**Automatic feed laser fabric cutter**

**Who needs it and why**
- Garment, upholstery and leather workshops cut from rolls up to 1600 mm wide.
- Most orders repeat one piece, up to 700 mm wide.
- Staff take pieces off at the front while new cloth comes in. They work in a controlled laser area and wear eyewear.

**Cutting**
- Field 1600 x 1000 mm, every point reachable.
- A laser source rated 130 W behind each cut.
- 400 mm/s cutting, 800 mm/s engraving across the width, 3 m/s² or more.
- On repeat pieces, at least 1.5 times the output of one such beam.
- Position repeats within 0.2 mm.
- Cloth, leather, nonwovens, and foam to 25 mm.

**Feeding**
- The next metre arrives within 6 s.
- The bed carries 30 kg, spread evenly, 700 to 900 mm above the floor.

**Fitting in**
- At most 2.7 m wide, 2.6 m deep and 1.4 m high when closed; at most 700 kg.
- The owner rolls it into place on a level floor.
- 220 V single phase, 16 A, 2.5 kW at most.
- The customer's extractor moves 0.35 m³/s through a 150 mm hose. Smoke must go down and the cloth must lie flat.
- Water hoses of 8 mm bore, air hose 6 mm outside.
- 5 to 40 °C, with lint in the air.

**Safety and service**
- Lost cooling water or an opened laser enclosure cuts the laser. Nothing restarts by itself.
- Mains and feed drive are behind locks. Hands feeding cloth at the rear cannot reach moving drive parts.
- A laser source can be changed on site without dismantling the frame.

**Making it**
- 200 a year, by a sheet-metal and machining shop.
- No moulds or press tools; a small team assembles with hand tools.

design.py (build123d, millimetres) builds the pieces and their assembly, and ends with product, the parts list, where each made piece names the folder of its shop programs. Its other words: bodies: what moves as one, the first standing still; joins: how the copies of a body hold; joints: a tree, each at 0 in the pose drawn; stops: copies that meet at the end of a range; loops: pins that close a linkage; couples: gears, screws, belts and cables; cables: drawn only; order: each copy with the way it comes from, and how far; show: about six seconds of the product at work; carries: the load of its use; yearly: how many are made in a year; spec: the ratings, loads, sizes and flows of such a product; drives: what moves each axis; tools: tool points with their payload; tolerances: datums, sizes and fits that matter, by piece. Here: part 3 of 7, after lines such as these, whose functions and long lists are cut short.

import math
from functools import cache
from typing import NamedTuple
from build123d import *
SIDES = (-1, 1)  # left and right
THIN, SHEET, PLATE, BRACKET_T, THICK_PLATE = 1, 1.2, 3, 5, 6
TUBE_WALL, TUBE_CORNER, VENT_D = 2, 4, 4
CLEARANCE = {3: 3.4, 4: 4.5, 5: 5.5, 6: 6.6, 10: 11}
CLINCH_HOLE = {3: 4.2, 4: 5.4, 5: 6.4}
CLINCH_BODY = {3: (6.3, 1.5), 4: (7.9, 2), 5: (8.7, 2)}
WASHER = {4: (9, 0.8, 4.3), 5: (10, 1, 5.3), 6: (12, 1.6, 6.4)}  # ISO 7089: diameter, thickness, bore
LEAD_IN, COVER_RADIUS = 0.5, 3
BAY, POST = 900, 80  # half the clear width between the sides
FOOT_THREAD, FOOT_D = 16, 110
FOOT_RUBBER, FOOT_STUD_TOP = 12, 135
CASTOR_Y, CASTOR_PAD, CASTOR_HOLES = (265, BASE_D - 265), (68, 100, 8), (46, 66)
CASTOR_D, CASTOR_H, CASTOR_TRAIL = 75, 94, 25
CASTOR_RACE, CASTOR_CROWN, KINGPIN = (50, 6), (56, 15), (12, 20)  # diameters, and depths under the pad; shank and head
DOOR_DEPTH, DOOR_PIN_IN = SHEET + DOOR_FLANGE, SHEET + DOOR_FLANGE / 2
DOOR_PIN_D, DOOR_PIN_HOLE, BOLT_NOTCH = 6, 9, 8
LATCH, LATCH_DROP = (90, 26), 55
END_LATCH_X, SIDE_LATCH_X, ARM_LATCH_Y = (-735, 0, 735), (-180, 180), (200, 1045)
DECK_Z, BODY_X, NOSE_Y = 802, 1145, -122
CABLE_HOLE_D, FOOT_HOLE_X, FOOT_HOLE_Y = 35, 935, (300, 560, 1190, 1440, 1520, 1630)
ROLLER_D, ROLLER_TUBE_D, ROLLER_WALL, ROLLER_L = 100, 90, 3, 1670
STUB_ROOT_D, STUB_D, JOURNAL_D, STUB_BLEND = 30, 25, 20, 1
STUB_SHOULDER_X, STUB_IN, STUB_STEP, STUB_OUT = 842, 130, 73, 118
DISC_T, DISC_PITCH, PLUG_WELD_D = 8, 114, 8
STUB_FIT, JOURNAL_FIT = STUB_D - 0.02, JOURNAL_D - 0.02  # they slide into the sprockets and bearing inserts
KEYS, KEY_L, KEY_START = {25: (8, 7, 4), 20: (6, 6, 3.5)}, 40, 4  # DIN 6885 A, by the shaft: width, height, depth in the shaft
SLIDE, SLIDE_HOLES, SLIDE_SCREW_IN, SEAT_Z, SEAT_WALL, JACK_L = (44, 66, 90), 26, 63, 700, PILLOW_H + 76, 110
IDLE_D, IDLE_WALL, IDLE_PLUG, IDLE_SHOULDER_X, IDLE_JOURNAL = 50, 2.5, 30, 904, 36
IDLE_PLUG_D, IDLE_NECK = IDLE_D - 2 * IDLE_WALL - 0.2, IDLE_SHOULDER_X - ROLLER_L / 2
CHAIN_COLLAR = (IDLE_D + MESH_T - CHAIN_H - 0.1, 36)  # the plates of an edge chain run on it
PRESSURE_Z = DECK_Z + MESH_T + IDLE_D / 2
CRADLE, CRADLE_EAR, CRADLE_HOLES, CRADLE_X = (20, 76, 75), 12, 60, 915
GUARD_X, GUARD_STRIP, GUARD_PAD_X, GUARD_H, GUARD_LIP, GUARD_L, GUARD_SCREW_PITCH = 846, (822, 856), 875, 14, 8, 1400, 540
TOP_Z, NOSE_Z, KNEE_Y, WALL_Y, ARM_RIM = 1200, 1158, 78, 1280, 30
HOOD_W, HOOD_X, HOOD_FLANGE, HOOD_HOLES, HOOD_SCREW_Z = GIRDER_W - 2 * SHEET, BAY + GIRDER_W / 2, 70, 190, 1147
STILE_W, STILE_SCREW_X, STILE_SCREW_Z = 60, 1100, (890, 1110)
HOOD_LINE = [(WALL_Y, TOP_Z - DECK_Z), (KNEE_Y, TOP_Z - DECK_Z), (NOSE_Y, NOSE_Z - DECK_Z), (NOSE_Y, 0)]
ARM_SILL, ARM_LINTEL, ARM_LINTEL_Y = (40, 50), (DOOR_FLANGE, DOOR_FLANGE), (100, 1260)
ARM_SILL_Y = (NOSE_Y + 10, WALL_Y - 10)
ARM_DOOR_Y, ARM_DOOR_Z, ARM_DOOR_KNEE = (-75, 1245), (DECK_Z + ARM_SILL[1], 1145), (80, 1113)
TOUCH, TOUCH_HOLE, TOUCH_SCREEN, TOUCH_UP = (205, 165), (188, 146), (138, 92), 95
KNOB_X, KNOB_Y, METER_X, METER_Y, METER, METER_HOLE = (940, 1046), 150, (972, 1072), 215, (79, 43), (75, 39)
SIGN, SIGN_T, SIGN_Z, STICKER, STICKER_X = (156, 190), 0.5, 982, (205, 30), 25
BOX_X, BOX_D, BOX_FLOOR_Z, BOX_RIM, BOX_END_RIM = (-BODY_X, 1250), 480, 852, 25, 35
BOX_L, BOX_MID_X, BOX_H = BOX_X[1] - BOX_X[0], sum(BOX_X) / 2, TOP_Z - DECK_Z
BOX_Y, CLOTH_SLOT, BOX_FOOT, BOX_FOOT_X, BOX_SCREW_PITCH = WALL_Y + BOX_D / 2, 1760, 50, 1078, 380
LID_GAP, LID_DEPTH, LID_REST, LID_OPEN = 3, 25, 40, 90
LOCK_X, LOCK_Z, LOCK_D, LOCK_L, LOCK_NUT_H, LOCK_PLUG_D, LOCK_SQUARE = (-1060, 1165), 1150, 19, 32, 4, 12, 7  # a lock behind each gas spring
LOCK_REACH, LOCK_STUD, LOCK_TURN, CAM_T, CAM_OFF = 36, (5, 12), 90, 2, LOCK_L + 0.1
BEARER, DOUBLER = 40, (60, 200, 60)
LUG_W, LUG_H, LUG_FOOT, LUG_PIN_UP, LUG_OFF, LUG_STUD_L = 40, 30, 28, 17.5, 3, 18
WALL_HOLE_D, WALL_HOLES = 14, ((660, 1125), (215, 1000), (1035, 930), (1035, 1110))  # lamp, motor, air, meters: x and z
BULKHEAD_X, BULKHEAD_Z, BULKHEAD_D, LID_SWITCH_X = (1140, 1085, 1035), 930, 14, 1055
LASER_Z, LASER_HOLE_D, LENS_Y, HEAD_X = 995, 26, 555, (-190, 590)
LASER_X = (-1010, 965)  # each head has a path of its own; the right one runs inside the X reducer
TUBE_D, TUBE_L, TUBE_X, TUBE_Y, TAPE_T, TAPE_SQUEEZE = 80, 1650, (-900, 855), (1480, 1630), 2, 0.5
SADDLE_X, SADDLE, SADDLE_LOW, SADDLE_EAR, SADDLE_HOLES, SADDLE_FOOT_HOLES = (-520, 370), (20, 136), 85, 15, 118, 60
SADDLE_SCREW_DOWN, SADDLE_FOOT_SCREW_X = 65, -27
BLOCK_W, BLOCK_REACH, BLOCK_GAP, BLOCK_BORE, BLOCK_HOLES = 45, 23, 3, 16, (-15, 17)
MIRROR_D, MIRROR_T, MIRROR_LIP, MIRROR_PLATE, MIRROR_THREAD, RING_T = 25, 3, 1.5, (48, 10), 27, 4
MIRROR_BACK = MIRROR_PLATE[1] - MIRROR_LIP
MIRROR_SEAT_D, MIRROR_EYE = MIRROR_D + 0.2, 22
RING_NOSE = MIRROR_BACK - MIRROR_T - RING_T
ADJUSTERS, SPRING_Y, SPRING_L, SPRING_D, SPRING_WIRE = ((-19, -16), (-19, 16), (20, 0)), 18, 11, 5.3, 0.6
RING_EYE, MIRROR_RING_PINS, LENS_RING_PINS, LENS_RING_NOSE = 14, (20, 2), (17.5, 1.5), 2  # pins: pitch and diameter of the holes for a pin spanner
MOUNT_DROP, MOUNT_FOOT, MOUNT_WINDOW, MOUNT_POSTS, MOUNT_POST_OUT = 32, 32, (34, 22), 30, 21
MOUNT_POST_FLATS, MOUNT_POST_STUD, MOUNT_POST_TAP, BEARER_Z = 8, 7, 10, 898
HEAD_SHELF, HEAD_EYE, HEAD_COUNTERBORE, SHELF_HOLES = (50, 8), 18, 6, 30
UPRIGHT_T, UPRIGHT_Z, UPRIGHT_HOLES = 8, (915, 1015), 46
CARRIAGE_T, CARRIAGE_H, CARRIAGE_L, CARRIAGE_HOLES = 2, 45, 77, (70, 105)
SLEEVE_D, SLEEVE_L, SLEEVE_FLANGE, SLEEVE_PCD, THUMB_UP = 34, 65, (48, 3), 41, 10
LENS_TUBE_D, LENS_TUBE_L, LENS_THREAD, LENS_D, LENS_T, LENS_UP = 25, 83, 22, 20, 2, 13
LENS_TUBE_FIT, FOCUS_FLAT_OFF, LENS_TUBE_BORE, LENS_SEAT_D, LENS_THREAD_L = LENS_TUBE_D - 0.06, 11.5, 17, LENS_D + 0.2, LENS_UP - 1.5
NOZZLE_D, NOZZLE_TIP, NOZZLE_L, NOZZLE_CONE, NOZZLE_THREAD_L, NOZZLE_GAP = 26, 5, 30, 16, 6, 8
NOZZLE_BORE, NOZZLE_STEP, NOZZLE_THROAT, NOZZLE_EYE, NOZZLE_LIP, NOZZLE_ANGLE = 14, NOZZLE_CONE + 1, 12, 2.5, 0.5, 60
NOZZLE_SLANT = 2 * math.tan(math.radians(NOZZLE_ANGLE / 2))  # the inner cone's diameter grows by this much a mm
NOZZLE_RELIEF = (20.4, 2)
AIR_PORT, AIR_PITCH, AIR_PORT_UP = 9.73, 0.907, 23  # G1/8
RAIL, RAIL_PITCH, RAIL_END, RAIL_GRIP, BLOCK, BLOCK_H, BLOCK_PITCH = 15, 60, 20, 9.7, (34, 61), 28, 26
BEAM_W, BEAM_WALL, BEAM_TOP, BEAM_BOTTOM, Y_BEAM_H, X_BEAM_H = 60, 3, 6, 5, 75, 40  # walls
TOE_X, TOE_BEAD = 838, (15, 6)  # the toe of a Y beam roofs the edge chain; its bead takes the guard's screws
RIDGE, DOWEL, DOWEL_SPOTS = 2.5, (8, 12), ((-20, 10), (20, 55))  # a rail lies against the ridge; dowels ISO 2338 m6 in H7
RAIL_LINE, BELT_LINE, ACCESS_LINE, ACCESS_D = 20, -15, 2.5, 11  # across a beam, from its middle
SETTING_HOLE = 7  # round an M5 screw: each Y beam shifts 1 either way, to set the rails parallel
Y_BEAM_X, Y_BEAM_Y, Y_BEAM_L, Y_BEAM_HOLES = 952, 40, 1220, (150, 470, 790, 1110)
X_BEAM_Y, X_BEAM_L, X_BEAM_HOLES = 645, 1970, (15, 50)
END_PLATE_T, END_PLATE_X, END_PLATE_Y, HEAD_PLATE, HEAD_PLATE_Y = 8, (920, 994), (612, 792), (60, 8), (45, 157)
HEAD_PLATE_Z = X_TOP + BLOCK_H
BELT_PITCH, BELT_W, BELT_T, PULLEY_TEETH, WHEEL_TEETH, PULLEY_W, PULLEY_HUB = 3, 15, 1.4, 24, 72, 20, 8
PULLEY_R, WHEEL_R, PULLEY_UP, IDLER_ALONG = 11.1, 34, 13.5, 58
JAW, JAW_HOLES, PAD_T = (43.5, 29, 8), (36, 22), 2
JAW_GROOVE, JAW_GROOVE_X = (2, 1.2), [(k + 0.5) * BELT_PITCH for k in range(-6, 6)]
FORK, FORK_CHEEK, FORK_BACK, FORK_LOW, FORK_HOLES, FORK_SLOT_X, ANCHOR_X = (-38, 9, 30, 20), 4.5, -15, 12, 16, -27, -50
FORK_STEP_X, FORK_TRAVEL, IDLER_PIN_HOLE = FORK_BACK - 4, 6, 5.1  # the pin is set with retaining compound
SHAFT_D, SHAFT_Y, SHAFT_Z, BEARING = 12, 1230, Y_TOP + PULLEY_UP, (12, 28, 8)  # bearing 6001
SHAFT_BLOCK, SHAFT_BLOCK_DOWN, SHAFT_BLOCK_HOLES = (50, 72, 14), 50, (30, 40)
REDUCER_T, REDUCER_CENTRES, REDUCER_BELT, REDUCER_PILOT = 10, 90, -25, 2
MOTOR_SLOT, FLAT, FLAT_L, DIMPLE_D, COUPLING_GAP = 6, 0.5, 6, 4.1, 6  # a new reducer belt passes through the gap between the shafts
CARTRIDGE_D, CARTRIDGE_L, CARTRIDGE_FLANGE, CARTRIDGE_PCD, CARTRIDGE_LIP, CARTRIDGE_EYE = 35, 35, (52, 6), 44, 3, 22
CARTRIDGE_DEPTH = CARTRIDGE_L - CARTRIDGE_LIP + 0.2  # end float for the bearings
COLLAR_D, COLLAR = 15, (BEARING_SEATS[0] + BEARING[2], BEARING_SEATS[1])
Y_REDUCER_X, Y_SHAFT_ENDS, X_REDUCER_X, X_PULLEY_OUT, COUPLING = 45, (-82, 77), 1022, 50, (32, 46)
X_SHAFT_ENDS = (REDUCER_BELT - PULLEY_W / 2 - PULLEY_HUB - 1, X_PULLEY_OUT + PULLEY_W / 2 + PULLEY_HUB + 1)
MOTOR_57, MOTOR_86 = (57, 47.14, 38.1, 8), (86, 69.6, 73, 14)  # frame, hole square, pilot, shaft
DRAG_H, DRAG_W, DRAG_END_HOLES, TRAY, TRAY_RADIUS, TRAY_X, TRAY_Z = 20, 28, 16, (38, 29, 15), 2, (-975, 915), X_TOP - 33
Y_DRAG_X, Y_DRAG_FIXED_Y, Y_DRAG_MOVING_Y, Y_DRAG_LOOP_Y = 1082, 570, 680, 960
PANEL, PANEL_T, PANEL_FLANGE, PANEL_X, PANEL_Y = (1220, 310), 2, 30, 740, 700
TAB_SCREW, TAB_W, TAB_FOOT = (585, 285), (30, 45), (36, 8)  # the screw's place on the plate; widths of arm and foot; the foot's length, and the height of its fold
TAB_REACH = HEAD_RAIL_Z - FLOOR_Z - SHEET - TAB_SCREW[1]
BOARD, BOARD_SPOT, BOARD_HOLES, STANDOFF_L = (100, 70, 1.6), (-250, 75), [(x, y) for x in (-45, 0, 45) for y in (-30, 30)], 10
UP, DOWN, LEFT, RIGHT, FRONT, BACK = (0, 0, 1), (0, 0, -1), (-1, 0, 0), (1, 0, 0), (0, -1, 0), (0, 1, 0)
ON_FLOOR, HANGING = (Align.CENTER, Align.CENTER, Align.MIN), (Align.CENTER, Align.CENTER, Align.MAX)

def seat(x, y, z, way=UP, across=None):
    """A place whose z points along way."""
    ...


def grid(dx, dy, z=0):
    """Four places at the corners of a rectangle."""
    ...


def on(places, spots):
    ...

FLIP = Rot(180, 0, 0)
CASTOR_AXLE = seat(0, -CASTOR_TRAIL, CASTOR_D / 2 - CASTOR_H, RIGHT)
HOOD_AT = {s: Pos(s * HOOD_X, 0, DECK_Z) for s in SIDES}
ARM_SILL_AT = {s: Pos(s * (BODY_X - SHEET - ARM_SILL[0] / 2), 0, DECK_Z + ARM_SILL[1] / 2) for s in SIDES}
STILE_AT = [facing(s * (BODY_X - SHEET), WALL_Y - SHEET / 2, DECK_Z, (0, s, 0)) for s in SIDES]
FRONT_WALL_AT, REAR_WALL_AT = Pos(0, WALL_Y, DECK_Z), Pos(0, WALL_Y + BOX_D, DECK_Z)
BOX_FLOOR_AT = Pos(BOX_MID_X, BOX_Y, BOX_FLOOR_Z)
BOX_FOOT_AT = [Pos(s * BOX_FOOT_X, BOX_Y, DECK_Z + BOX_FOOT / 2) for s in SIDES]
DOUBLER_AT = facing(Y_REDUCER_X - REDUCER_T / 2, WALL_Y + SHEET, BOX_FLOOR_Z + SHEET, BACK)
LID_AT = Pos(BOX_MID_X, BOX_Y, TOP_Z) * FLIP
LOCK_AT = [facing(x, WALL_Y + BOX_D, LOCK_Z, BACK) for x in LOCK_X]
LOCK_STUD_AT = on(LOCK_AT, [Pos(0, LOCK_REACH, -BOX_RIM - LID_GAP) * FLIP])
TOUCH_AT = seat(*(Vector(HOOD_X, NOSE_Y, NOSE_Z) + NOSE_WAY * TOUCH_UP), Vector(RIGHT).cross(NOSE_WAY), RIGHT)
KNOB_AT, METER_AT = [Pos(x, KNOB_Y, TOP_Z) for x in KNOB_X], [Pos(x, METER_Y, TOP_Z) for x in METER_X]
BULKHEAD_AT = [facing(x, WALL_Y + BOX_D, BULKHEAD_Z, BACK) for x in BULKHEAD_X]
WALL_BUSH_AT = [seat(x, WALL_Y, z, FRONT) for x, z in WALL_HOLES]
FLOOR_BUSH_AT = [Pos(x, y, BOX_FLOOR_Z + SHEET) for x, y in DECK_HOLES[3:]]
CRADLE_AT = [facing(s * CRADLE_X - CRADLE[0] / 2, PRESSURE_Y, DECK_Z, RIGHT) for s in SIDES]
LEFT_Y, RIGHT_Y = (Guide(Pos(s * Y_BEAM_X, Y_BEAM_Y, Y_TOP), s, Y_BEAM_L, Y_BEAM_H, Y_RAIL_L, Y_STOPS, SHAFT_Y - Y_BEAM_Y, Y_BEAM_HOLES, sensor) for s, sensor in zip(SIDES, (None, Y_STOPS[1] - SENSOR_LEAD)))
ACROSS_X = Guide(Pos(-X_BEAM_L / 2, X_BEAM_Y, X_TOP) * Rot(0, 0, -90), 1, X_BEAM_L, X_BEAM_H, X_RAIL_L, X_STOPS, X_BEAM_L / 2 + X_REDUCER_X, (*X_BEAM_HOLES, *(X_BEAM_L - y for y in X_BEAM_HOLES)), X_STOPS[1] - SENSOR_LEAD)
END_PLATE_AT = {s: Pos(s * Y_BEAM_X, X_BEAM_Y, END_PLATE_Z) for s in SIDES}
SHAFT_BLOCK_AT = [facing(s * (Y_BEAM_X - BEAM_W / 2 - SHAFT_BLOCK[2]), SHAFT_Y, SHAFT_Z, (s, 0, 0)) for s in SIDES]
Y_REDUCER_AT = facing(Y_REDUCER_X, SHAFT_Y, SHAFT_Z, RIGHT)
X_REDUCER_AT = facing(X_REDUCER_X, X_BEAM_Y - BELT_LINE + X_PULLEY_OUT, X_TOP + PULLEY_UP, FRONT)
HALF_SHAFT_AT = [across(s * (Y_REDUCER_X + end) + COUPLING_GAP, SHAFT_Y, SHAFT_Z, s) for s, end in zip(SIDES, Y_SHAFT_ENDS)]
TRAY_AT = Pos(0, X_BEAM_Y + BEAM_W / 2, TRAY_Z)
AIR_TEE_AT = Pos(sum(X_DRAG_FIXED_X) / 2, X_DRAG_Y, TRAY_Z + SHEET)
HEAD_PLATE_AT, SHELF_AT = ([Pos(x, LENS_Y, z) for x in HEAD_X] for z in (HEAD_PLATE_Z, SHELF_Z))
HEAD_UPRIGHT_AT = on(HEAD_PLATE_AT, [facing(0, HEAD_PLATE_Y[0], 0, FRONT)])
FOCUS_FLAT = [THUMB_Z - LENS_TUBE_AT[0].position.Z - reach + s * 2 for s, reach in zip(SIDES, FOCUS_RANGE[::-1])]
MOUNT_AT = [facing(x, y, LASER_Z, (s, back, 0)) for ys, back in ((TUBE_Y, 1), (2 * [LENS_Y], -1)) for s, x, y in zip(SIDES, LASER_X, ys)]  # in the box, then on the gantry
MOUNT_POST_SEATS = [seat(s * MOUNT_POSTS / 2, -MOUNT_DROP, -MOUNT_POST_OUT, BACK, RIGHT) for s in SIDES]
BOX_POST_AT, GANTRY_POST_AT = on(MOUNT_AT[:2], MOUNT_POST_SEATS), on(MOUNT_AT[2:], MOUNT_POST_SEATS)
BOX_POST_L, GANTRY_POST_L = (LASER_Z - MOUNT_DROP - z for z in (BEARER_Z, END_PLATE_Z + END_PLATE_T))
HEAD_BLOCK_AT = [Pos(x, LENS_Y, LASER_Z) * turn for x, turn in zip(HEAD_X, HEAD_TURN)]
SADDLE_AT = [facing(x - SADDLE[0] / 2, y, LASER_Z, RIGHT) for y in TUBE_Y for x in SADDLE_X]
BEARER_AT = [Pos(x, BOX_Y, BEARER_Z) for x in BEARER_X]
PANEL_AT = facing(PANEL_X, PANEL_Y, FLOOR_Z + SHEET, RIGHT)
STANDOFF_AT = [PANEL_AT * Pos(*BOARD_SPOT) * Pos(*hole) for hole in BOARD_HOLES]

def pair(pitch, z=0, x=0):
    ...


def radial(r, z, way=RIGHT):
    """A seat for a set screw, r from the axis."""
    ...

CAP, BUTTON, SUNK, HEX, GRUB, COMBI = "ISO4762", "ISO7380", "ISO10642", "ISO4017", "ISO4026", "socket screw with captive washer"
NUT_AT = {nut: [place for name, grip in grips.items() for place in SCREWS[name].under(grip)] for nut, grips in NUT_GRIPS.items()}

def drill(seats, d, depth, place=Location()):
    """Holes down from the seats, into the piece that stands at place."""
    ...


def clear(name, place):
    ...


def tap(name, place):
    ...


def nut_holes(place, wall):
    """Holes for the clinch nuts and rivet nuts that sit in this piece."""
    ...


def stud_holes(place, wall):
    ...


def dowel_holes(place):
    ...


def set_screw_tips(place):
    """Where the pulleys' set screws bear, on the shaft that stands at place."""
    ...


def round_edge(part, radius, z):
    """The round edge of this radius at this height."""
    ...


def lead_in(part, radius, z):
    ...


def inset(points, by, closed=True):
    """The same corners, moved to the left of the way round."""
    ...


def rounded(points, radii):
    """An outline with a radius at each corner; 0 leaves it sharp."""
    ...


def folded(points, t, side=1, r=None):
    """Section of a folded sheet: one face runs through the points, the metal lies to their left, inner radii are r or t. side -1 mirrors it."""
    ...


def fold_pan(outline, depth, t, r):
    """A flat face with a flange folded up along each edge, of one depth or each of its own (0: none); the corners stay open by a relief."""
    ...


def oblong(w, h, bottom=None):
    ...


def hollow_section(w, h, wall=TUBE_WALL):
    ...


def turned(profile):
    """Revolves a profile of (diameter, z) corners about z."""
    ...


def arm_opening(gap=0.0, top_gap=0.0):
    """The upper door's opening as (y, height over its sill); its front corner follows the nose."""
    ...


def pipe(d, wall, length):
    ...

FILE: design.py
def make_roller_tube():
    """The inner discs are plug welded through its holes, in a jig that holds both journals in line."""
    inner_disc = ROLLER_L / 2 - DISC_PITCH - DISC_T / 2
    with BuildPart() as part:
        add(pipe(ROLLER_TUBE_D, ROLLER_WALL, ROLLER_L))
        drill([radial(ROLLER_TUBE_D / 2, s * inner_disc, way) for s in SIDES for way in (LEFT, RIGHT, FRONT, BACK)], PLUG_WELD_D, 2 * ROLLER_WALL)
    return part.part


def make_roller_cover():
    return pipe(ROLLER_D, (ROLLER_D - ROLLER_TUBE_D) / 2, ROLLER_L)


def make_roller_disc():
    with BuildPart() as part:
        with BuildSketch():
            Circle(ROLLER_TUBE_D / 2 - ROLLER_WALL - 0.1)
            Circle(STUB_ROOT_D / 2 + 0.1, mode=Mode.SUBTRACT)
            with Locations((ROLLER_TUBE_D * 0.3, 0)):
                Circle(DISC_T / 2, mode=Mode.SUBTRACT)
        extrude(amount=DISC_T)
    return part.part


def make_roller_stub():
    key, _, sunk = KEYS[STUB_D]
    with BuildPart() as part:
        turned([(0, -STUB_IN), (STUB_ROOT_D, -STUB_IN), (STUB_ROOT_D, 0), (STUB_FIT, 0), (STUB_FIT, STUB_STEP), (JOURNAL_FIT, STUB_STEP), (JOURNAL_FIT, STUB_OUT), (0, STUB_OUT)])
        for d, z in ((STUB_FIT, 0), (JOURNAL_FIT, STUB_STEP)):
            fillet(round_edge(part, d / 2, z), STUB_BLEND)
        for d, z in ((STUB_ROOT_D, -STUB_IN), (STUB_FIT, STUB_STEP), (JOURNAL_FIT, STUB_OUT)):
            lead_in(part, d / 2, z)
        with BuildSketch(Plane.YZ.offset(STUB_D / 2)):
            with Locations((0, KEY_START + KEY_L / 2)):
                SlotOverall(KEY_L, key, rotation=90)
        extrude(amount=-sunk, mode=Mode.SUBTRACT)
    return part.part


def make_idle_tube():
    with BuildPart() as part:
        add(pipe(IDLE_D, IDLE_WALL, ROLLER_L))
        drill([radial(IDLE_D / 2, ROLLER_L / 2 - 2 * IDLE_PLUG)], VENT_D, 2 * IDLE_WALL)
    return part.part


def make_idle_stub():
    (collar, wide), end = CHAIN_COLLAR, IDLE_NECK + IDLE_JOURNAL
    with BuildPart() as part:
        turned([(0, -IDLE_PLUG), (IDLE_PLUG_D, -IDLE_PLUG), (IDLE_PLUG_D, 0), (collar, 0), (collar, wide), (STUB_D, wide), (STUB_D, IDLE_NECK), (JOURNAL_FIT, IDLE_NECK), (JOURNAL_FIT, end), (0, end)])
        lead_in(part, JOURNAL_FIT / 2, end)
        lead_in(part, IDLE_PLUG_D / 2, -IDLE_PLUG)
    return part.part


def make_cradle():
    """Open bearing of the pressure roller, which lies on the cloth by its weight."""
    t, w, h = CRADLE
    with BuildPart() as part:
        with BuildSketch():
            add(rounded([(-w / 2, 0), (w / 2, 0), (w / 2, CRADLE_EAR), (20, CRADLE_EAR), (20, h), (-20, h), (-20, CRADLE_EAR), (-w / 2, CRADLE_EAR)], [0, 0, 2, 5.5, 3, 3, 5.5, 2]))
            with Locations((0, h)):
                SlotCenterToCenter(2 * (h - PRESSURE_Z + DECK_Z + 1), JOURNAL_D + 0.3, rotation=90, mode=Mode.SUBTRACT)
        extrude(amount=t)
        clear("Cradle screw", CRADLE_AT[0])
    return part.part


# Arms


def hood(side):
    with BuildPart() as part:
        extrude(Plane.YZ * folded([(WALL_Y, BOX_H - HOOD_FLANGE), *HOOD_LINE], SHEET), HOOD_W / 2, both=True)
        clear("Hood screw", HOOD_AT[side])
        if side > 0:
            for places, size in (([TOUCH_AT], TOUCH_HOLE), (METER_AT, METER_HOLE)):
                with Locations(*[HOOD_AT[side].inverse() * p for p in places]):
                    Box(*size, 4 * SHEET, mode=Mode.SUBTRACT)
            drill(KNOB_AT, 16.5, SHEET, HOOD_AT[side])
            stud_holes(HOOD_AT[side], SHEET)
    return part.part


def make_left_hood():
    return hood(-1)


def make_right_hood():
    return hood(1)


def make_arm_side():
    with BuildPart() as part:
        with BuildSketch():
            add(rounded([(WALL_Y, 0), *HOOD_LINE], [0, 0, 2 * SHEET, 2 * SHEET, 0]))
            with Locations((0, ARM_SILL[1])):
                Polygon(*arm_opening(), mode=Mode.SUBTRACT)
            with Locations(*[(y, ARM_DOOR_Z[1] - DECK_Z) for y in ARM_LATCH_Y]):
                Rectangle(BOLT_NOTCH, BOLT_NOTCH, mode=Mode.SUBTRACT)
        extrude(amount=SHEET / 2, both=True)
    return part.part


def make_arm_rim():
    """Frames the open inner side of an arm, where the gantry runs."""
    with BuildPart() as part:
        extrude(rounded([*HOOD_LINE, *inset(HOOD_LINE, ARM_RIM, closed=False)[::-1]], [0, 2 * SHEET, 2 * SHEET]), SHEET / 2, both=True)
    return part.part


def make_arm_stile():
    """Rear flange of an arm's side, screwed to the tube box."""
    with BuildPart() as part:
        with BuildSketch():
            Rectangle(STILE_W, BOX_H - HOOD_FLANGE, align=Align.MIN)
        extrude(amount=SHEET / 2, both=True)
        clear("Stile screw", STILE_AT[0])
    return part.part


def arm_sill(side):
    with BuildPart() as part:
        extrude(Plane.XZ.offset(-ARM_SILL_Y[0]) * hollow_section(*ARM_SILL), ARM_SILL_Y[0] - ARM_SILL_Y[1])
        drill([Pos(side * (BODY_X - DOOR_PIN_IN), y, ARM_DOOR_Z[0]) for y in ARM_LATCH_Y], DOOR_PIN_HOLE, 2 * TUBE_WALL, ARM_SILL_AT[side])
        nut_holes(ARM_SILL_AT[side], TUBE_WALL)
    return part.part


def make_left_arm_sill():
    return arm_sill(-1)


def make_right_arm_sill():
    return arm_sill(1)


def make_arm_lintel():
    with BuildPart() as part:
        extrude(Plane.XZ.offset(-ARM_LINTEL_Y[0]) * hollow_section(*ARM_LINTEL), ARM_LINTEL_Y[0] - ARM_LINTEL_Y[1])
        drill([seat(0, y, -ARM_LINTEL[1] / 2, DOWN) for y in ARM_LATCH_Y], DOOR_PIN_HOLE, 2 * TUBE_WALL)
    return part.part


def make_sign():
    """Name plate and warning plate on the noses."""
    with BuildPart() as part:
        with BuildSketch():
            RectangleRounded(*SIGN, 3)
        extrude(amount=SIGN_T)
    return part.part


# Tube box


def fold_box_wall(side):
    extrude(Plane.YZ.offset(BOX_X[0] + SHEET) * folded([(0, 0), (0, BOX_H), (-BOX_RIM, BOX_H)], SHEET, side), BOX_L - 2 * SHEET, dir=RIGHT)
    Box(CLOTH_SLOT, 4 * SHEET, 2 * (BOX_FLOOR_Z - DECK_Z), mode=Mode.SUBTRACT)


def make_box_front():
    with BuildPart() as part:
        fold_box_wall(-1)
        drill([seat(x, WALL_Y, LASER_Z, FRONT) for x in LASER_X], LASER_HOLE_D, SHEET, FRONT_WALL_AT)
        drill(WALL_BUSH_AT, WALL_HOLE_D, SHEET, FRONT_WALL_AT)
        clear("Y reducer screw", FRONT_WALL_AT)
        nut_holes(FRONT_WALL_AT, SHEET)
    return part.part


def make_box_rear():
    with BuildPart() as part:
        fold_box_wall(1)
        drill(BULKHEAD_AT, BULKHEAD_D + 0.5, SHEET, REAR_WALL_AT)
        drill(LOCK_AT, LOCK_D + 0.5, SHEET, REAR_WALL_AT)
        clear("Switch screw", REAR_WALL_AT)
    return part.part


def make_lid_rest():
    with BuildPart() as part:
        extrude(Plane.YZ * folded([(0, -LID_REST), (0, 0), (-LID_REST, 0)], PLATE), LID_REST / 2, both=True)
    return part.part


def make_box_end():
    with BuildPart() as part:
        with BuildSketch():
            add(rounded(oblong(BOX_D, BOX_H - 2 * SHEET, 0), []))
        extrude(amount=SHEET)
        edge = Plane((0, BOX_H - 2 * SHEET, 0), x_dir=BACK, z_dir=RIGHT)
        extrude(edge * folded([(-SHEET, 0), (2 * SHEET, 0), (2 * SHEET, BOX_END_RIM)], SHEET), BOX_D / 2 - BOX_RIM - 0.5, both=True)
    return part.part


def make_box_floor():
    half = BOX_D / 2 - SHEET
    with BuildPart() as part:
        with BuildSketch():
            Rectangle(BOX_L - 2 * SHEET, 2 * half)
        extrude(amount=SHEET)
        drill(FLOOR_BUSH_AT, CABLE_HOLE_D, SHEET, BOX_FLOOR_AT)
        stud_holes(BOX_FLOOR_AT, SHEET)
    return part.part


def make_box_foot():
    with BuildPart() as part:
        extrude(Plane.XZ * hollow_section(BOX_FOOT, BOX_FOOT, PLATE), BOX_D / 2 - SHEET, both=True)
        nut_holes(BOX_FOOT_AT[0], PLATE)
    return part.part


def make_bearer():
    """Spans the box from wall to wall; it is tapped for the mirrors' posts and for the saddles' feet."""
    with BuildPart() as part:
        extrude(Plane.XZ * Pos(0, -BEARER / 2) * hollow_section(BEARER, BEARER, PLATE), BOX_D / 2 - SHEET, both=True)
        drill(on([Pos(0, y - BOX_Y) for y in TUBE_Y], pair(SADDLE_FOOT_HOLES)), 5, PLATE)
        for mount, place in zip(MOUNT_AT[:2], BEARER_AT):
            drill(on([mount], MOUNT_POST_SEATS), 4, BOX_POST_L + MOUNT_POST_STUD, place)
    return part.part


def make_wall_doubler():
    """Takes the Y reducer's torque; its flange is welded to a bearer."""
    w, h, flange = DOUBLER
    with BuildPart() as part:
        extrude(Plane.XZ * folded([(-w / 2, flange), (-w / 2, 0), (w / 2, 0)], PLATE), h, dir=BACK)
        clear("Y reducer screw", DOUBLER_AT)
    return part.part


def make_lug():
    """Carries one end of a gas spring; its foot is spot welded."""
    with BuildPart() as part:
        extrude(Plane.YZ * folded([(-LUG_PIN_UP, LUG_FOOT), (-LUG_PIN_UP, 0), (LUG_H - LUG_PIN_UP, 0)], PLATE), LUG_W / 2, both=True)
        fillet(part.edges().filter_by(Axis.Z).group_by(Axis.Y)[-1], 8)
        drill([Pos(0, 0, PLATE)], 6, PLATE)
    return part.part

def make_lid():
    with BuildPart() as part:
        fold_pan(oblong(BOX_L - 2 * (BOX_END_RIM + LID_GAP), BOX_D - 2 * (BOX_RIM + LID_GAP)), LID_DEPTH, SHEET, COVER_RADIUS)
        nut_holes(LID_AT, SHEET)
        stud_holes(LID_AT, SHEET)
        drill(on(LOCK_STUD_AT, [FLIP]), LOCK_STUD[0], SHEET, LID_AT)
    return part.part


# Gantry and its guides


def beam(guide):
    """Extruded beam with a thick top for the rail's screws and a ridge for its edge; it is fixed through access holes."""
    with BuildPart() as part:
        with BuildSketch(Plane.XZ):
            with Locations((0, -guide.height / 2)):
                RectangleRounded(BEAM_W, guide.height, 1)
            with Locations((guide.side * (RAIL_LINE + (RAIL + RIDGE) / 2), 0)):
                Rectangle(RIDGE, 2 * RIDGE)
            if guide is not ACROSS_X:
                reach = Y_BEAM_X - TOE_X
                for w, h in ((reach, BEAM_WALL), TOE_BEAD):
                    with Locations((guide.side * (w / 2 - reach), GUARD_H - SHEET - guide.height - h / 2)):
                        Rectangle(w, h)
            with Locations((0, (BEAM_BOTTOM - BEAM_TOP - guide.height) / 2)):
                RectangleRounded(BEAM_W - 2 * BEAM_WALL, guide.height - BEAM_TOP - BEAM_BOTTOM, 1, mode=Mode.SUBTRACT)
        extrude(amount=-guide.length)
        drill(guide.feet(), CLEARANCE[5] if guide is ACROSS_X else SETTING_HOLE, BEAM_BOTTOM)
        drill([Pos(guide.side * ACCESS_LINE, y) for y in guide.holes], ACCESS_D, BEAM_TOP)
        nut_holes(guide.at, BEAM_WALL)
        dowel_holes(guide.at)
        for name in ("Rail screw", "Buffer screw", "Anchor screw", "Fork screw", "Sensor screw", "Guard screw"):
            tap(name, guide.at)
    return part.part


def make_left_y_beam():
    return beam(LEFT_Y)


def make_right_y_beam():
    return beam(RIGHT_Y)


def make_x_beam():
    return beam(ACROSS_X)


def end_plate(side, outline):
    place = END_PLATE_AT[side]
    with BuildPart() as part:
        corners = [(side * (x - Y_BEAM_X), y - X_BEAM_Y) for x, y in outline][::side]
        extrude(rounded(corners, [6] * len(corners)), END_PLATE_T)
        for name in ("Y block screw", "Y jaw screw", "X reducer screw"):
            clear(name, place)
        for name in ("X beam screw", "Chain end screw"):
            tap(name, place)
        drill(GANTRY_POST_AT, 4, GANTRY_POST_L + END_PLATE_T, place)
        dowel_holes(place)
    return part.part


def make_left_end_plate():
    """Its front ear carries the left head's second mirror."""
    (x0, x1), (y0, y1), ear, front = END_PLATE_X, END_PLATE_Y, BLOCK_REACH - LASER_X[0], LENS_Y - BLOCK_REACH
    return end_plate(-1, [(x0, y0), (x1 - 30, y0), (x1 - 30, front), (ear, front), (ear, y0 + 20), (x1, y0 + 70), (x1, y1), (x0, y1)])


def make_right_end_plate():
    """Its front ear carries the right head's second mirror, its outer ear the X reducer and the drag chain."""
    (x0, x1), (y0, y1), ear, front = END_PLATE_X, END_PLATE_Y, Y_DRAG_X + DRAG_W / 2 + 2, LENS_Y - 10
    return end_plate(1, [(x0, front), (x1 - 14, front), (x1 - 14, y0 - 5), (ear, y0 + 35), (ear, y0 + 120), (x1, y0 + 140), (x1, y1), (x0, y1)])


def make_belt_pad():
    with BuildPart() as part:
        with BuildSketch():
            RectangleRounded(*JAW[:2], 2)
            with Locations(*grid(*JAW_HOLES)):
                Circle(CLEARANCE[3] / 2, mode=Mode.SUBTRACT)
        extrude(amount=PAD_T)
    return part.part


def make_belt_jaw():
    """Its grooves take six teeth of each end of the belt, or twelve of its run."""
    with BuildPart() as part:
        with BuildSketch():
            RectangleRounded(*JAW[:2], 2)
        extrude(amount=JAW[2])
        with Locations(*[(x, 0, JAW[2]) for x in JAW_GROOVE_X]):
            Box(JAW_GROOVE[0], 2 * JAW[1], JAW_GROOVE[1], align=HANGING, mode=Mode.SUBTRACT)
        drill(grid(*JAW_HOLES, JAW[2]), 3, JAW[2])
    return part.part


def make_idler_fork():
    back, front, w, h = FORK
    with BuildPart() as part:
        with BuildSketch():
            with Locations(((back + front) / 2, 0)):
                RectangleRounded(front - back, w, 1)
            with Locations((front, 0)):
                RectangleRounded(2 * (front - FORK_BACK), w - 2 * FORK_CHEEK, 3.5, mode=Mode.SUBTRACT)
            with Locations(*pair(FORK_HOLES, x=FORK_SLOT_X)):
                SlotCenterToCenter(FORK_TRAVEL, CLEARANCE[4], mode=Mode.SUBTRACT)
        extrude(amount=h)
        with Locations((back, 0, FORK_LOW)):
            Box(2 * (FORK_STEP_X - back), 2 * w, h, align=ON_FLOOR, mode=Mode.SUBTRACT)
        drill([seat(0, w / 2, PULLEY_UP, BACK)], IDLER_PIN_HOLE, w)
        drill([seat(back, 0, FORK_LOW / 2, LEFT)], 4, 14)
    return part.part


def make_idler_anchor():
    with BuildPart() as part:
        with BuildSketch():
            Rectangle(FORK_LOW, FORK[2])
        extrude(amount=FORK_LOW)
        drill(pair(FORK_HOLES, FORK_LOW), CLEARANCE[4], FORK_LOW)
        drill([seat(-FORK_LOW / 2, 0, FORK_LOW / 2, LEFT)], CLEARANCE[4], FORK_LOW)
    return part.part


def make_shaft_block():
    w, h, t = SHAFT_BLOCK
    with BuildPart() as part:
        extrude(rounded(oblong(w, h, -SHAFT_BLOCK_DOWN), [3, 3, 15, 15]), t)
        drill([Pos(0, 0, t)], CARTRIDGE_EYE, t)
        drill([Pos(0, 0, t)], BEARING[1], BEARING[2])
        lead_in(part, BEARING[1] / 2, t)
        clear("Shaft block screw", SHAFT_BLOCK_AT[0])
    return part.part


def motor_window(motor):
    return round(motor[2]) + MOTOR_SLOT + 1


def reducer_plate(place, motor, d, outline, edge_screws):
    """Carries a motor in slots, which tension its belt, and below it the bearing cartridge."""
    with BuildPart() as part:
        extrude(rounded(outline, [4] * 4), -REDUCER_T)
        with BuildSketch():
            with Locations((0, REDUCER_CENTRES)):
                Circle(motor_window(motor) / 2)
                with Locations(*grid(motor[1], motor[1])):
                    SlotCenterToCenter(MOTOR_SLOT, CLEARANCE[d], rotation=90)
        extrude(amount=-REDUCER_T, mode=Mode.SUBTRACT)
        drill([Pos()], CARTRIDGE_EYE, REDUCER_T)
        drill([Pos()], BEARING[1], REDUCER_PILOT)
        lead_in(part, BEARING[1] / 2, 0)
        for name in ("Cartridge screw", edge_screws):
            tap(name, place)
    return part.part


def make_y_reducer_plate():
    return reducer_plate(Y_REDUCER_AT, MOTOR_86, 5, oblong(2 * (WALL_Y - SHAFT_Y), REDUCER_CENTRES + 88, -32), "Y reducer screw")


def make_x_reducer_plate():
    low = X_BEAM_H + PULLEY_UP
    return reducer_plate(X_REDUCER_AT, MOTOR_57, 4, oblong(60, low + REDUCER_CENTRES + 35, -low), "X reducer screw")


def make_cartridge():
    """Holds both bearings of a reducer shaft; the first stands out as its pilot."""
    (flange, t), depth = CARTRIDGE_FLANGE, CARTRIDGE_DEPTH
    with BuildPart() as part:
        turned([(BEARING[1], 0), (flange, 0), (flange, t), (CARTRIDGE_D, t), (CARTRIDGE_D, CARTRIDGE_L), (CARTRIDGE_EYE, CARTRIDGE_L), (CARTRIDGE_EYE, depth), (BEARING[1], depth)])
        lead_in(part, BEARING[1] / 2, 0)
        lead_in(part, CARTRIDGE_D / 2, CARTRIDGE_L)
        clear("Cartridge screw", Y_REDUCER_AT)
    return part.part


def reducer_shaft(place, ends):
    # Its seats are ground to k5 for the bearings, and drawn at their nominal size
    with BuildPart() as part:
        turned([(0, ends[0]), (SHAFT_D, ends[0]), (SHAFT_D, COLLAR[0]), (COLLAR_D, COLLAR[0]), (COLLAR_D, COLLAR[1]), (SHAFT_D, COLLAR[1]), (SHAFT_D, ends[1]), (0, ends[1])])
        for z in ends:
            lead_in(part, SHAFT_D / 2, z)
        with Locations(*set_screw_tips(place)):
            Box(FLAT_L, FLAT_L, 2 * FLAT, align=ON_FLOOR, mode=Mode.SUBTRACT)
    return part.part


def make_y_reducer_shaft():
    return reducer_shaft(Y_REDUCER_AT, Y_SHAFT_ENDS)


def make_x_reducer_shaft():
    return reducer_shaft(X_REDUCER_AT, X_SHAFT_ENDS)


def half_shaft(place):
    """The set screw of its pulley sits in a drilled dimple."""
    with BuildPart() as part:
        with BuildSketch():
            Circle(SHAFT_D / 2)
        extrude(amount=Y_BEAM_X + BELT_LINE + PULLEY_W / 2 + PULLEY_HUB + 1 - abs(place.position.X))
        with Locations(*set_screw_tips(place)):
            Cylinder(DIMPLE_D / 2, 2 * FLAT, align=ON_FLOOR, mode=Mode.SUBTRACT)
            Cone(0, DIMPLE_D / 2, 0.3 * DIMPLE_D, align=HANGING, mode=Mode.SUBTRACT)
    return part.part


def make_left_half_shaft():
    return half_shaft(HALF_SHAFT_AT[0])


def make_right_half_shaft():
    return half_shaft(HALF_SHAFT_AT[1])


def make_chain_tray():
    w, high, low = TRAY
    with BuildPart() as part:
        extrude(Plane.YZ.offset(TRAY_X[0]) * folded([(0, high), (0, 0), (w, 0), (w, low)], SHEET, r=TRAY_RADIUS), TRAY_X[1] - TRAY_X[0], dir=RIGHT)
        clear("Tray screw", TRAY_AT)
        nut_holes(TRAY_AT, SHEET)
        drill([AIR_TEE_AT], BULKHEAD_D + 0.5, SHEET, TRAY_AT)
    return part.part


# Head and mirrors


def make_head_plate():
    """Lies on an X block; it carries the belt's jaw and the drag chain's end."""
    w, t = HEAD_PLATE
    with BuildPart() as part:
        extrude(rounded(oblong(w, HEAD_PLATE_Y[1] - HEAD_PLATE_Y[0], HEAD_PLATE_Y[0]), [1, 1, 4, 4]), t)
        for name in ("X block screw", "X jaw screw"):
            clear(name, HEAD_PLATE_AT[0])
        for name in ("Upright screw", "Carriage screw", "Chain end screw"):
            tap(name, HEAD_PLATE_AT[0])
    return part.part


def make_head_upright():
    """Front wall of a carriage: it holds the optics before the beam, and keeps smoke off the rail's block."""
    low, high = (z - HEAD_PLATE_Z for z in UPRIGHT_Z)
    with BuildPart() as part:
        extrude(rounded(oblong(HEAD_PLATE[0], high - low, low), [12, 12, 4, 4]), UPRIGHT_T)
        for name in ("Upright screw", "Shelf screw"):
            clear(name, HEAD_UPRIGHT_AT[0])
    return part.part


def make_head_shelf():
    """The mirror block stands on it, facing either way, and the sleeve hangs under it."""
    w, t = HEAD_SHELF
    screws = [p * FLIP for p in grid(2 * BLOCK_HOLES[0], 2 * BLOCK_HOLES[1])]
    with BuildPart() as part:
        extrude(rounded(oblong(w, w / 2 + HEAD_PLATE_Y[0] - UPRIGHT_T, -w / 2), [4, 4, 1, 1]), t)
        drill([Pos(0, 0, t)], HEAD_EYE, t)
        drill(screws, HEAD_COUNTERBORE, t - PLATE)
        drill(screws, CLEARANCE[3], t)
        for name in ("Sleeve screw", "Shelf screw"):
            tap(name, SHELF_AT[0])
    return part.part


def make_carriage_bracket():
    """Stands over the belt's clamp, and keeps the drag chain and the air hose off the belt."""
    half = HEAD_PLATE[0] / 2 + CARRIAGE_T
    with BuildPart() as part:
        section = folded([(half, -1), (half, CARRIAGE_H), (-half, CARRIAGE_H), (-half, -1)], CARRIAGE_T)
        extrude(Plane.XZ.offset(-HEAD_PLATE_Y[0] - 1) * section, CARRIAGE_L, dir=BACK)
        clear("Carriage screw", HEAD_PLATE_AT[0])
    return part.part


def make_mirror_block():
    """Turns the light through 90 degrees at its origin; the mirror plate floats over its slanted face."""
    near, tip = -BLOCK_REACH, 2.5
    far = BLOCK_REACH - (MIRROR_LIP + BLOCK_GAP) * math.sqrt(2) - tip
    with BuildPart() as part:
        with BuildSketch(Plane.XZ):
            Polygon((near, near), (far, near), (far, near + tip), (near + tip, far), (near, far))
        extrude(amount=BLOCK_W / 2, both=True)
        drill([seat(near, 0, 0, LEFT), seat(0, 0, near, DOWN)], BLOCK_BORE, 2 * BLOCK_REACH)
        for name in ("Mirror block screw", "Spring screw"):
            tap(name, HEAD_BLOCK_AT[0])
    return part.part


def make_mirror_plate():
    with BuildPart() as part:
        with BuildSketch(Plane.XY.offset(MIRROR_BACK)):
            RectangleRounded(MIRROR_PLATE[0], BLOCK_W, 2)
        extrude(amount=-MIRROR_PLATE[1])
        for d, depth in ((MIRROR_EYE, MIRROR_PLATE[1]), (MIRROR_SEAT_D, MIRROR_BACK), (MIRROR_THREAD - 1, MIRROR_BACK - 2), (MIRROR_THREAD, RING_T + 0.5)):
            drill([Pos(0, 0, MIRROR_BACK)], d, depth)
        drill([Pos(x, y, MIRROR_BACK) for x, y in ADJUSTERS], 4, MIRROR_PLATE[1])
        drill(pair(2 * SPRING_Y, MIRROR_BACK), CLEARANCE[3], MIRROR_PLATE[1])
    return part.part


def make_mirror_ring():
    top = RING_NOSE + RING_T
    with BuildPart() as part:
        turned([(RING_EYE, 0), (MIRROR_D - 1, 0), (MIRROR_D - 1, RING_NOSE), (MIRROR_THREAD, RING_NOSE), (MIRROR_THREAD, top), (RING_EYE, top)])
        drill(pair(MIRROR_RING_PINS[0], top), MIRROR_RING_PINS[1], top)
    return part.part


def make_mirror_spring():
    with BuildPart() as part:
        turned([(SPRING_D - 2 * SPRING_WIRE, 0), (SPRING_D, 0), (SPRING_D, SPRING_L), (SPRING_D - 2 * SPRING_WIRE, SPRING_L)])
    return part.part


def make_mirror_bracket():
    """Open frame on two posts: the light passes in and out through its window, and the mirror plate floats behind it."""
    back = -MIRROR_LIP - BLOCK_GAP
    with BuildPart() as part:
        extrude(Plane.YZ * folded([(BLOCK_W / 2 + 1, back), (-MOUNT_DROP, back), (-MOUNT_DROP, -MOUNT_FOOT)], PLATE), MIRROR_PLATE[0] / 2, both=True)
        with BuildSketch(Plane.XY.offset(back)):
            RectangleRounded(*MOUNT_WINDOW, 6)
        extrude(amount=-PLATE, mode=Mode.SUBTRACT)
        tap("Spring screw", MOUNT_AT[0])
        clear("Bracket screw", MOUNT_AT[0])
    return part.part


def make_sleeve():
    flange, t = SLEEVE_FLANGE
    with BuildPart() as part:
        turned([(LENS_TUBE_D, 0), (flange, 0), (flange, -t), (SLEEVE_D, -t), (SLEEVE_D, -SLEEVE_L), (LENS_TUBE_D, -SLEEVE_L)])
        lead_in(part, LENS_TUBE_D / 2, -SLEEVE_L)
        lead_in(part, SLEEVE_D / 2, -SLEEVE_L)
        clear("Sleeve screw", SHELF_AT[0])
        drill([radial(SLEEVE_D / 2, THUMB_UP - SLEEVE_L, FRONT)], 4, SLEEVE_D / 2)
    return part.part


def make_lens_tube():
    """The thumb screw bears on its flat, whose ends stop the focus travel."""
    with BuildPart() as part:
        turned([(0, 0), (LENS_TUBE_FIT, 0), (LENS_TUBE_FIT, LENS_TUBE_L), (0, LENS_TUBE_L)])
        for d, depth in ((LENS_TUBE_BORE, LENS_TUBE_L), (LENS_SEAT_D, LENS_UP + LENS_T), (LENS_THREAD - 1, LENS_UP + 0.5), (LENS_THREAD, LENS_THREAD_L)):
            drill([FLIP], d, depth)
        lead_in(part, LENS_TUBE_FIT / 2, LENS_TUBE_L)
        with Locations((0, -FOCUS_FLAT_OFF, FOCUS_FLAT[0])):
            Box(LENS_TUBE_D, LENS_TUBE_D, FOCUS_FLAT[1] - FOCUS_FLAT[0], align=(Align.CENTER, Align.MAX, Align.MIN), mode=Mode.SUBTRACT)
    return part.part


def make_lens_ring():
    top = RING_T + LENS_RING_NOSE
    with BuildPart() as part:
        turned([(RING_EYE, 0), (LENS_THREAD, 0), (LENS_THREAD, RING_T), (LENS_D - 1, RING_T), (LENS_D - 1, top), (RING_EYE, top)])
        drill([p * FLIP for p in pair(LENS_RING_PINS[0])], LENS_RING_PINS[1], RING_T / 2)
    return part.part


def make_nozzle():
    """Conical inside, down to a thin lip: it passes a beam that is 15 across at the lens."""
    top, (neck, relief) = NOZZLE_L + NOZZLE_THREAD_L, NOZZLE_RELIEF
    outside = [(NOZZLE_TIP, 0), (NOZZLE_D, NOZZLE_CONE), (NOZZLE_D, NOZZLE_L), (neck, NOZZLE_L), (neck, NOZZLE_L + relief), (LENS_THREAD, NOZZLE_L + relief), (LENS_THREAD, top)]
    inside = [(NOZZLE_BORE, top), (NOZZLE_BORE, NOZZLE_STEP), (NOZZLE_THROAT, NOZZLE_STEP), (NOZZLE_THROAT, NOZZLE_LIP + (NOZZLE_THROAT - NOZZLE_EYE) / NOZZLE_SLANT), (NOZZLE_EYE, NOZZLE_LIP), (NOZZLE_EYE, 0)]
    with BuildPart() as part:
        turned([*outside, *inside])
        lead_in(part, LENS_THREAD / 2, top)
        drill([radial(NOZZLE_D / 2, AIR_PORT_UP)], AIR_PORT, NOZZLE_D / 2)
    return part.part


def saddle_half(outline, radii):
    extrude(rounded(outline, radii), SADDLE[0])
    drill([Pos(0, 0, SADDLE[0])], TUBE_D + 2 * TAPE_T - TAPE_SQUEEZE, SADDLE[0])


def make_tube_saddle():
    w, waist = SADDLE[1] / 2, SADDLE_FOOT_HOLES / 2 + 12
    half = [(waist, -SADDLE_LOW), (waist, -70), (w, -35), (w, -1)]
    with BuildPart() as part:
        saddle_half([*half, *[(-x, y) for x, y in half[::-1]]], [4, 12, 12, 0, 0, 12, 12, 4])
        for name in ("Saddle screw", "Saddle cap screw"):
            tap(name, SADDLE_AT[0])
    return part.part


def make_saddle_cap():
    w, crown = SADDLE[1] / 2, TUBE_D / 2 + 12
    half = [(w, 1), (w, SADDLE_EAR), (crown - 5, SADDLE_EAR), (crown - 5, crown)]
    with BuildPart() as part:
        saddle_half([*half, *[(-x, y) for x, y in half[::-1]]], [0, 2, 5.5, 30, 30, 5.5, 2, 0])
        clear("Saddle cap screw", SADDLE_AT[0])
    return part.part


def make_saddle_foot():
    """Its slots set the tube's height and line."""
    high = LASER_Z - BEARER_Z - SADDLE_SCREW_DOWN
    with BuildPart() as part:
        extrude(Plane.XZ * folded([(-40, 0), (0, 0), (0, high + 15)], PLATE), SADDLE_FOOT_HOLES / 2 + 18, both=True)
        for plane, spots, turn in ((Plane.YZ.offset(-PLATE), [(s * SADDLE_FOOT_HOLES / 2, high) for s in SIDES], 90), (Plane.XY, [(SADDLE_FOOT_SCREW_X, s * SADDLE_FOOT_HOLES / 2) for s in SIDES], 90)):
            with BuildSketch(plane):
                with Locations(*spots):
                    SlotCenterToCenter(12, CLEARANCE[5], rotation=turn)
            extrude(amount=PLATE, mode=Mode.SUBTRACT)
    return part.part


# Electrics


def make_electrical_plate():
    with BuildPart() as part:
        fold_pan(oblong(*PANEL, 0), PANEL_FLANGE, PANEL_T, PANEL_T)
        clear("Tab screw", PANEL_AT)
        drill(NUT_AT["Small clinch nut"], CLINCH_HOLE[4], PANEL_T, PANEL_AT)
        drill(on(STANDOFF_AT, [FLIP]), 4.2, PANEL_T, PANEL_AT)
        stud_holes(PANEL_AT, PANEL_T)
    return part.part


def make_panel_tab():
    """Holds a corner of the electrical plate, from a head rail or from the floor."""
    near, half, (foot, fold) = PANEL_Y - TAB_SCREW[0] - POST + TUBE_CORNER, TAB_W[0] / 2, TAB_FOOT
    far, top = near + TAB_W[1], TAB_REACH - fold
    with BuildPart() as part:
        with BuildSketch():
            add(rounded([(-half, -half), (far, -half), (far, top), (near, top), (near, half), (-half, half)], [5, 5, 0, 0, 5, 5]))
            Circle(CLINCH_HOLE[5] / 2, mode=Mode.SUBTRACT)
        extrude(amount=PLATE / 2, both=True)
        extrude(Plane.YZ.offset(near) * folded([(TAB_REACH, PLATE / 2 - foot), (TAB_REACH, PLATE / 2), (top, PLATE / 2)], PLATE), TAB_W[1], dir=RIGHT)
    return part.part


def make_interlock_board():
    with BuildPart() as part:
        with BuildSketch():
            Rectangle(*BOARD[:2])
            with Locations(*BOARD_HOLES):
                Circle(1.6, mode=Mode.SUBTRACT)
        extrude(amount=BOARD[2])
    return part.part


# Standard fasteners

HEADS = {CAP: {3: (5.5, 3), 4: (7, 4), 5: (8.5, 5), 6: (10, 6), 10: (16, 10)}, BUTTON: {3: (5.7, 1.65), 4: (7.6, 2.2), 5: (9.5, 2.75)}, HEX: {10: (16, 6.4)}, SUNK: {4: (8.96, 2.48), 5: (11.2, 3.1)}}


def hexagon(flats, z0, z1, mode=Mode.ADD):
    with BuildSketch(Plane.XY.offset(z0)) as outline:
        RegularPolygon(flats / 2, 6, major_radius=False)
    extrude(outline.sketch, z1 - z0, mode=mode)


def block(w, h, z0, z1, x=0, y=0, r=0, mode=Mode.ADD):
    extrude(Pos(x, y, z0) * rounded(oblong(w, h), [r] * 4), z1 - z0, dir=UP, mode=mode)


def rod(d, z0, z1, place=Location(), mode=Mode.ADD):
    with Locations(place * Pos(0, 0, z0)):
        Cylinder(d / 2, z1 - z0, align=ON_FLOOR, mode=mode)


def bore(d, z0, z1, place=Location()):
    rod(d, z0, z1, place, Mode.SUBTRACT)


@cache
def make_screw(standard, d, length):
    if standard == COMBI:
        return make_combi_screw(d, length)
    head, high = HEADS.get(standard, {}).get(d, (d, 0))
    with BuildPart() as part:
        rod(d, -length, 0)
        if standard == HEX:
            hexagon(head, 0, high)
        elif standard == BUTTON:
            turned([(0, 0), (head, 0), (head, 0.15 * high), (0.85 * head, 0.55 * high), (0.5 * head, high), (0, high)])
        elif standard == SUNK:
            turned([(0, -high), (d, -high), (head, 0), (0, 0)])
        elif standard == CAP:
            rod(head, 0, high)
        if standard != HEX:
            top = 0 if standard == SUNK else high
            hexagon((0.75 if standard == CAP else 0.5) * d, top - 0.4 * d, top, Mode.SUBTRACT)
    return part.part


def make_combi_screw(d, length):
    washer, t, _ = WASHER[d]
    with BuildPart() as part:
        rod(washer, 0, t)
        with Locations((0, 0, t)):
            add(make_screw(CAP, d, length + t))
    return part.part


def make_nut(d, flats, high):
    with BuildPart() as part:
        hexagon(flats, 0, high)
        bore(d, 0, high)
    return part.part


def make_clinch_nut(d):
    body, high = CLINCH_BODY[d]
    with BuildPart() as part:
        turned([(d, -0.9), (CLINCH_HOLE[d], -0.9), (CLINCH_HOLE[d], 0), (body, 0), (body, high), (d, high)])
    return part.part


def make_pin(d, length, hole=0):
    """Stud, dowel, standoff, mirror or lens."""
    with BuildPart() as part:
        turned([(hole, 0), (d, 0), (d, length), (hole, length)])
    return part.part


def make_key():
    w, high, _ = KEYS[STUB_D]
    with BuildPart() as part:
        with BuildSketch(Plane.YZ):
            SlotOverall(KEY_L, w, rotation=90)
        extrude(amount=high)
    return part.part


def make_jack_stud():
    with BuildPart() as part:
        rod(10, -JACK_L, 0)
    return part.part


def make_mirror_post(length):
    with BuildPart() as part:
        hexagon(MOUNT_POST_FLATS, -length, 0)
        rod(4, -length - MOUNT_POST_STUD, -length)
        bore(4, -MOUNT_POST_TAP, 0)
    return part.part


def make_thumb_screw(length, head):
    with BuildPart() as part:
        turned([(0, -length), (4, -length), (4, 0), (head, 0), (head, 5), (head - 2, 6), (0, 6)])
    return part.part


# Feet, castors and fittings


def make_foot():
    with BuildPart() as part:
        turned([(0, FOOT_RUBBER), (FOOT_D, FOOT_RUBBER), (FOOT_D, 26), (FOOT_D - 14, 33), (34, 43), (FOOT_THREAD, 43), (FOOT_THREAD, FOOT_STUD_TOP), (0, FOOT_STUD_TOP)])
        hexagon(24, 43, 62)
    return part.part


def make_castor_plate():
    (race, under), (_, low), (shank, head) = CASTOR_RACE, CASTOR_CROWN, KINGPIN
    with BuildPart() as part:
        block(CASTOR_HOLES[0] + 18, CASTOR_HOLES[1] + 18, -PLATE, 0, r=6)
        turned([(0, -low), (head, -low), (head, PLATE - low), (shank, PLATE - low), (shank, -under), (race, -under), (race, -PLATE), (0, -PLATE)])
        drill(grid(*CASTOR_HOLES), CLEARANCE[6], PLATE)
    return part.part


def make_castor_fork():
    axle, (crown, low) = CASTOR_AXLE.position, CASTOR_CROWN
    with BuildPart() as part:
        rod(crown, -low, -CASTOR_RACE[1] - 0.05)
        bore(KINGPIN[0] + 0.1, -low, 0)
        bore(KINGPIN[1] + 1, -low, PLATE - low + 0.05)
        for x in (-19, 16):
            extrude(Plane.YZ.offset(x) * rounded([(-22, -14), (axle.Y - 14, axle.Z - 10), (axle.Y + 10, axle.Z - 12), (20, -14)], [0, 8, 8, 0]), PLATE, dir=RIGHT)
        rod(10, -22, 22, CASTOR_AXLE)
    return part.part


def make_castor_wheel():
    with BuildPart() as part:
        turned([(10.1, -15.5), (24, -15.5), (30, -10), (CASTOR_D - 22, -10), (CASTOR_D - 16, -14), (CASTOR_D - 4, -14), (CASTOR_D, -9), (CASTOR_D, 9), (CASTOR_D - 4, 14), (CASTOR_D - 16, 14), (CASTOR_D - 22, 10), (30, 10), (24, 15.5), (10.1, 15.5)])
    return part.part


def snap_body(w, h, depth):
    """The body of a fitting behind its window, with two barbs under the sheet."""
    block(w - 0.2, h - 0.2, -depth, 0)
    extrude(Plane.XZ * rounded([(0.2 - w / 2, -SHEET - 4), (w / 2 - 0.2, -SHEET - 4), (w / 2 + 0.5, -SHEET), (-w / 2 - 0.5, -SHEET)], []), h / 4, both=True)


def make_latch():
    """Flush push latch; its spring bolt enters the frame above the door, and its key keeps hands from the mains and the feed chain."""
    w, h = LATCH
    with BuildPart() as part:
        block(w + 6, h + 6, SHEET, 4, r=2)
        block(w - 0.2, h - 0.2, -2, SHEET)
        extrude(Plane.XZ * rounded([(0.2 - w / 2, -2), (w / 2 - 0.2, -2), (w / 2 + 0.5, 0), (-w / 2 - 0.5, 0)], []), h / 4, both=True)
        block(w - 30, h - 4, 4, DOOR_PIN_IN + 6, r=3)
        rod(DOOR_PIN_D, 0, LATCH_DROP + 3, seat(0, 0, DOOR_PIN_IN - (DOOR_PIN_HOLE - DOOR_PIN_D) / 2, BACK))
        block(46, 15, -2, -1, x=14, r=2, mode=Mode.SUBTRACT)
        bore(15, -2, -1, Pos(-27, 0))
    return part.part
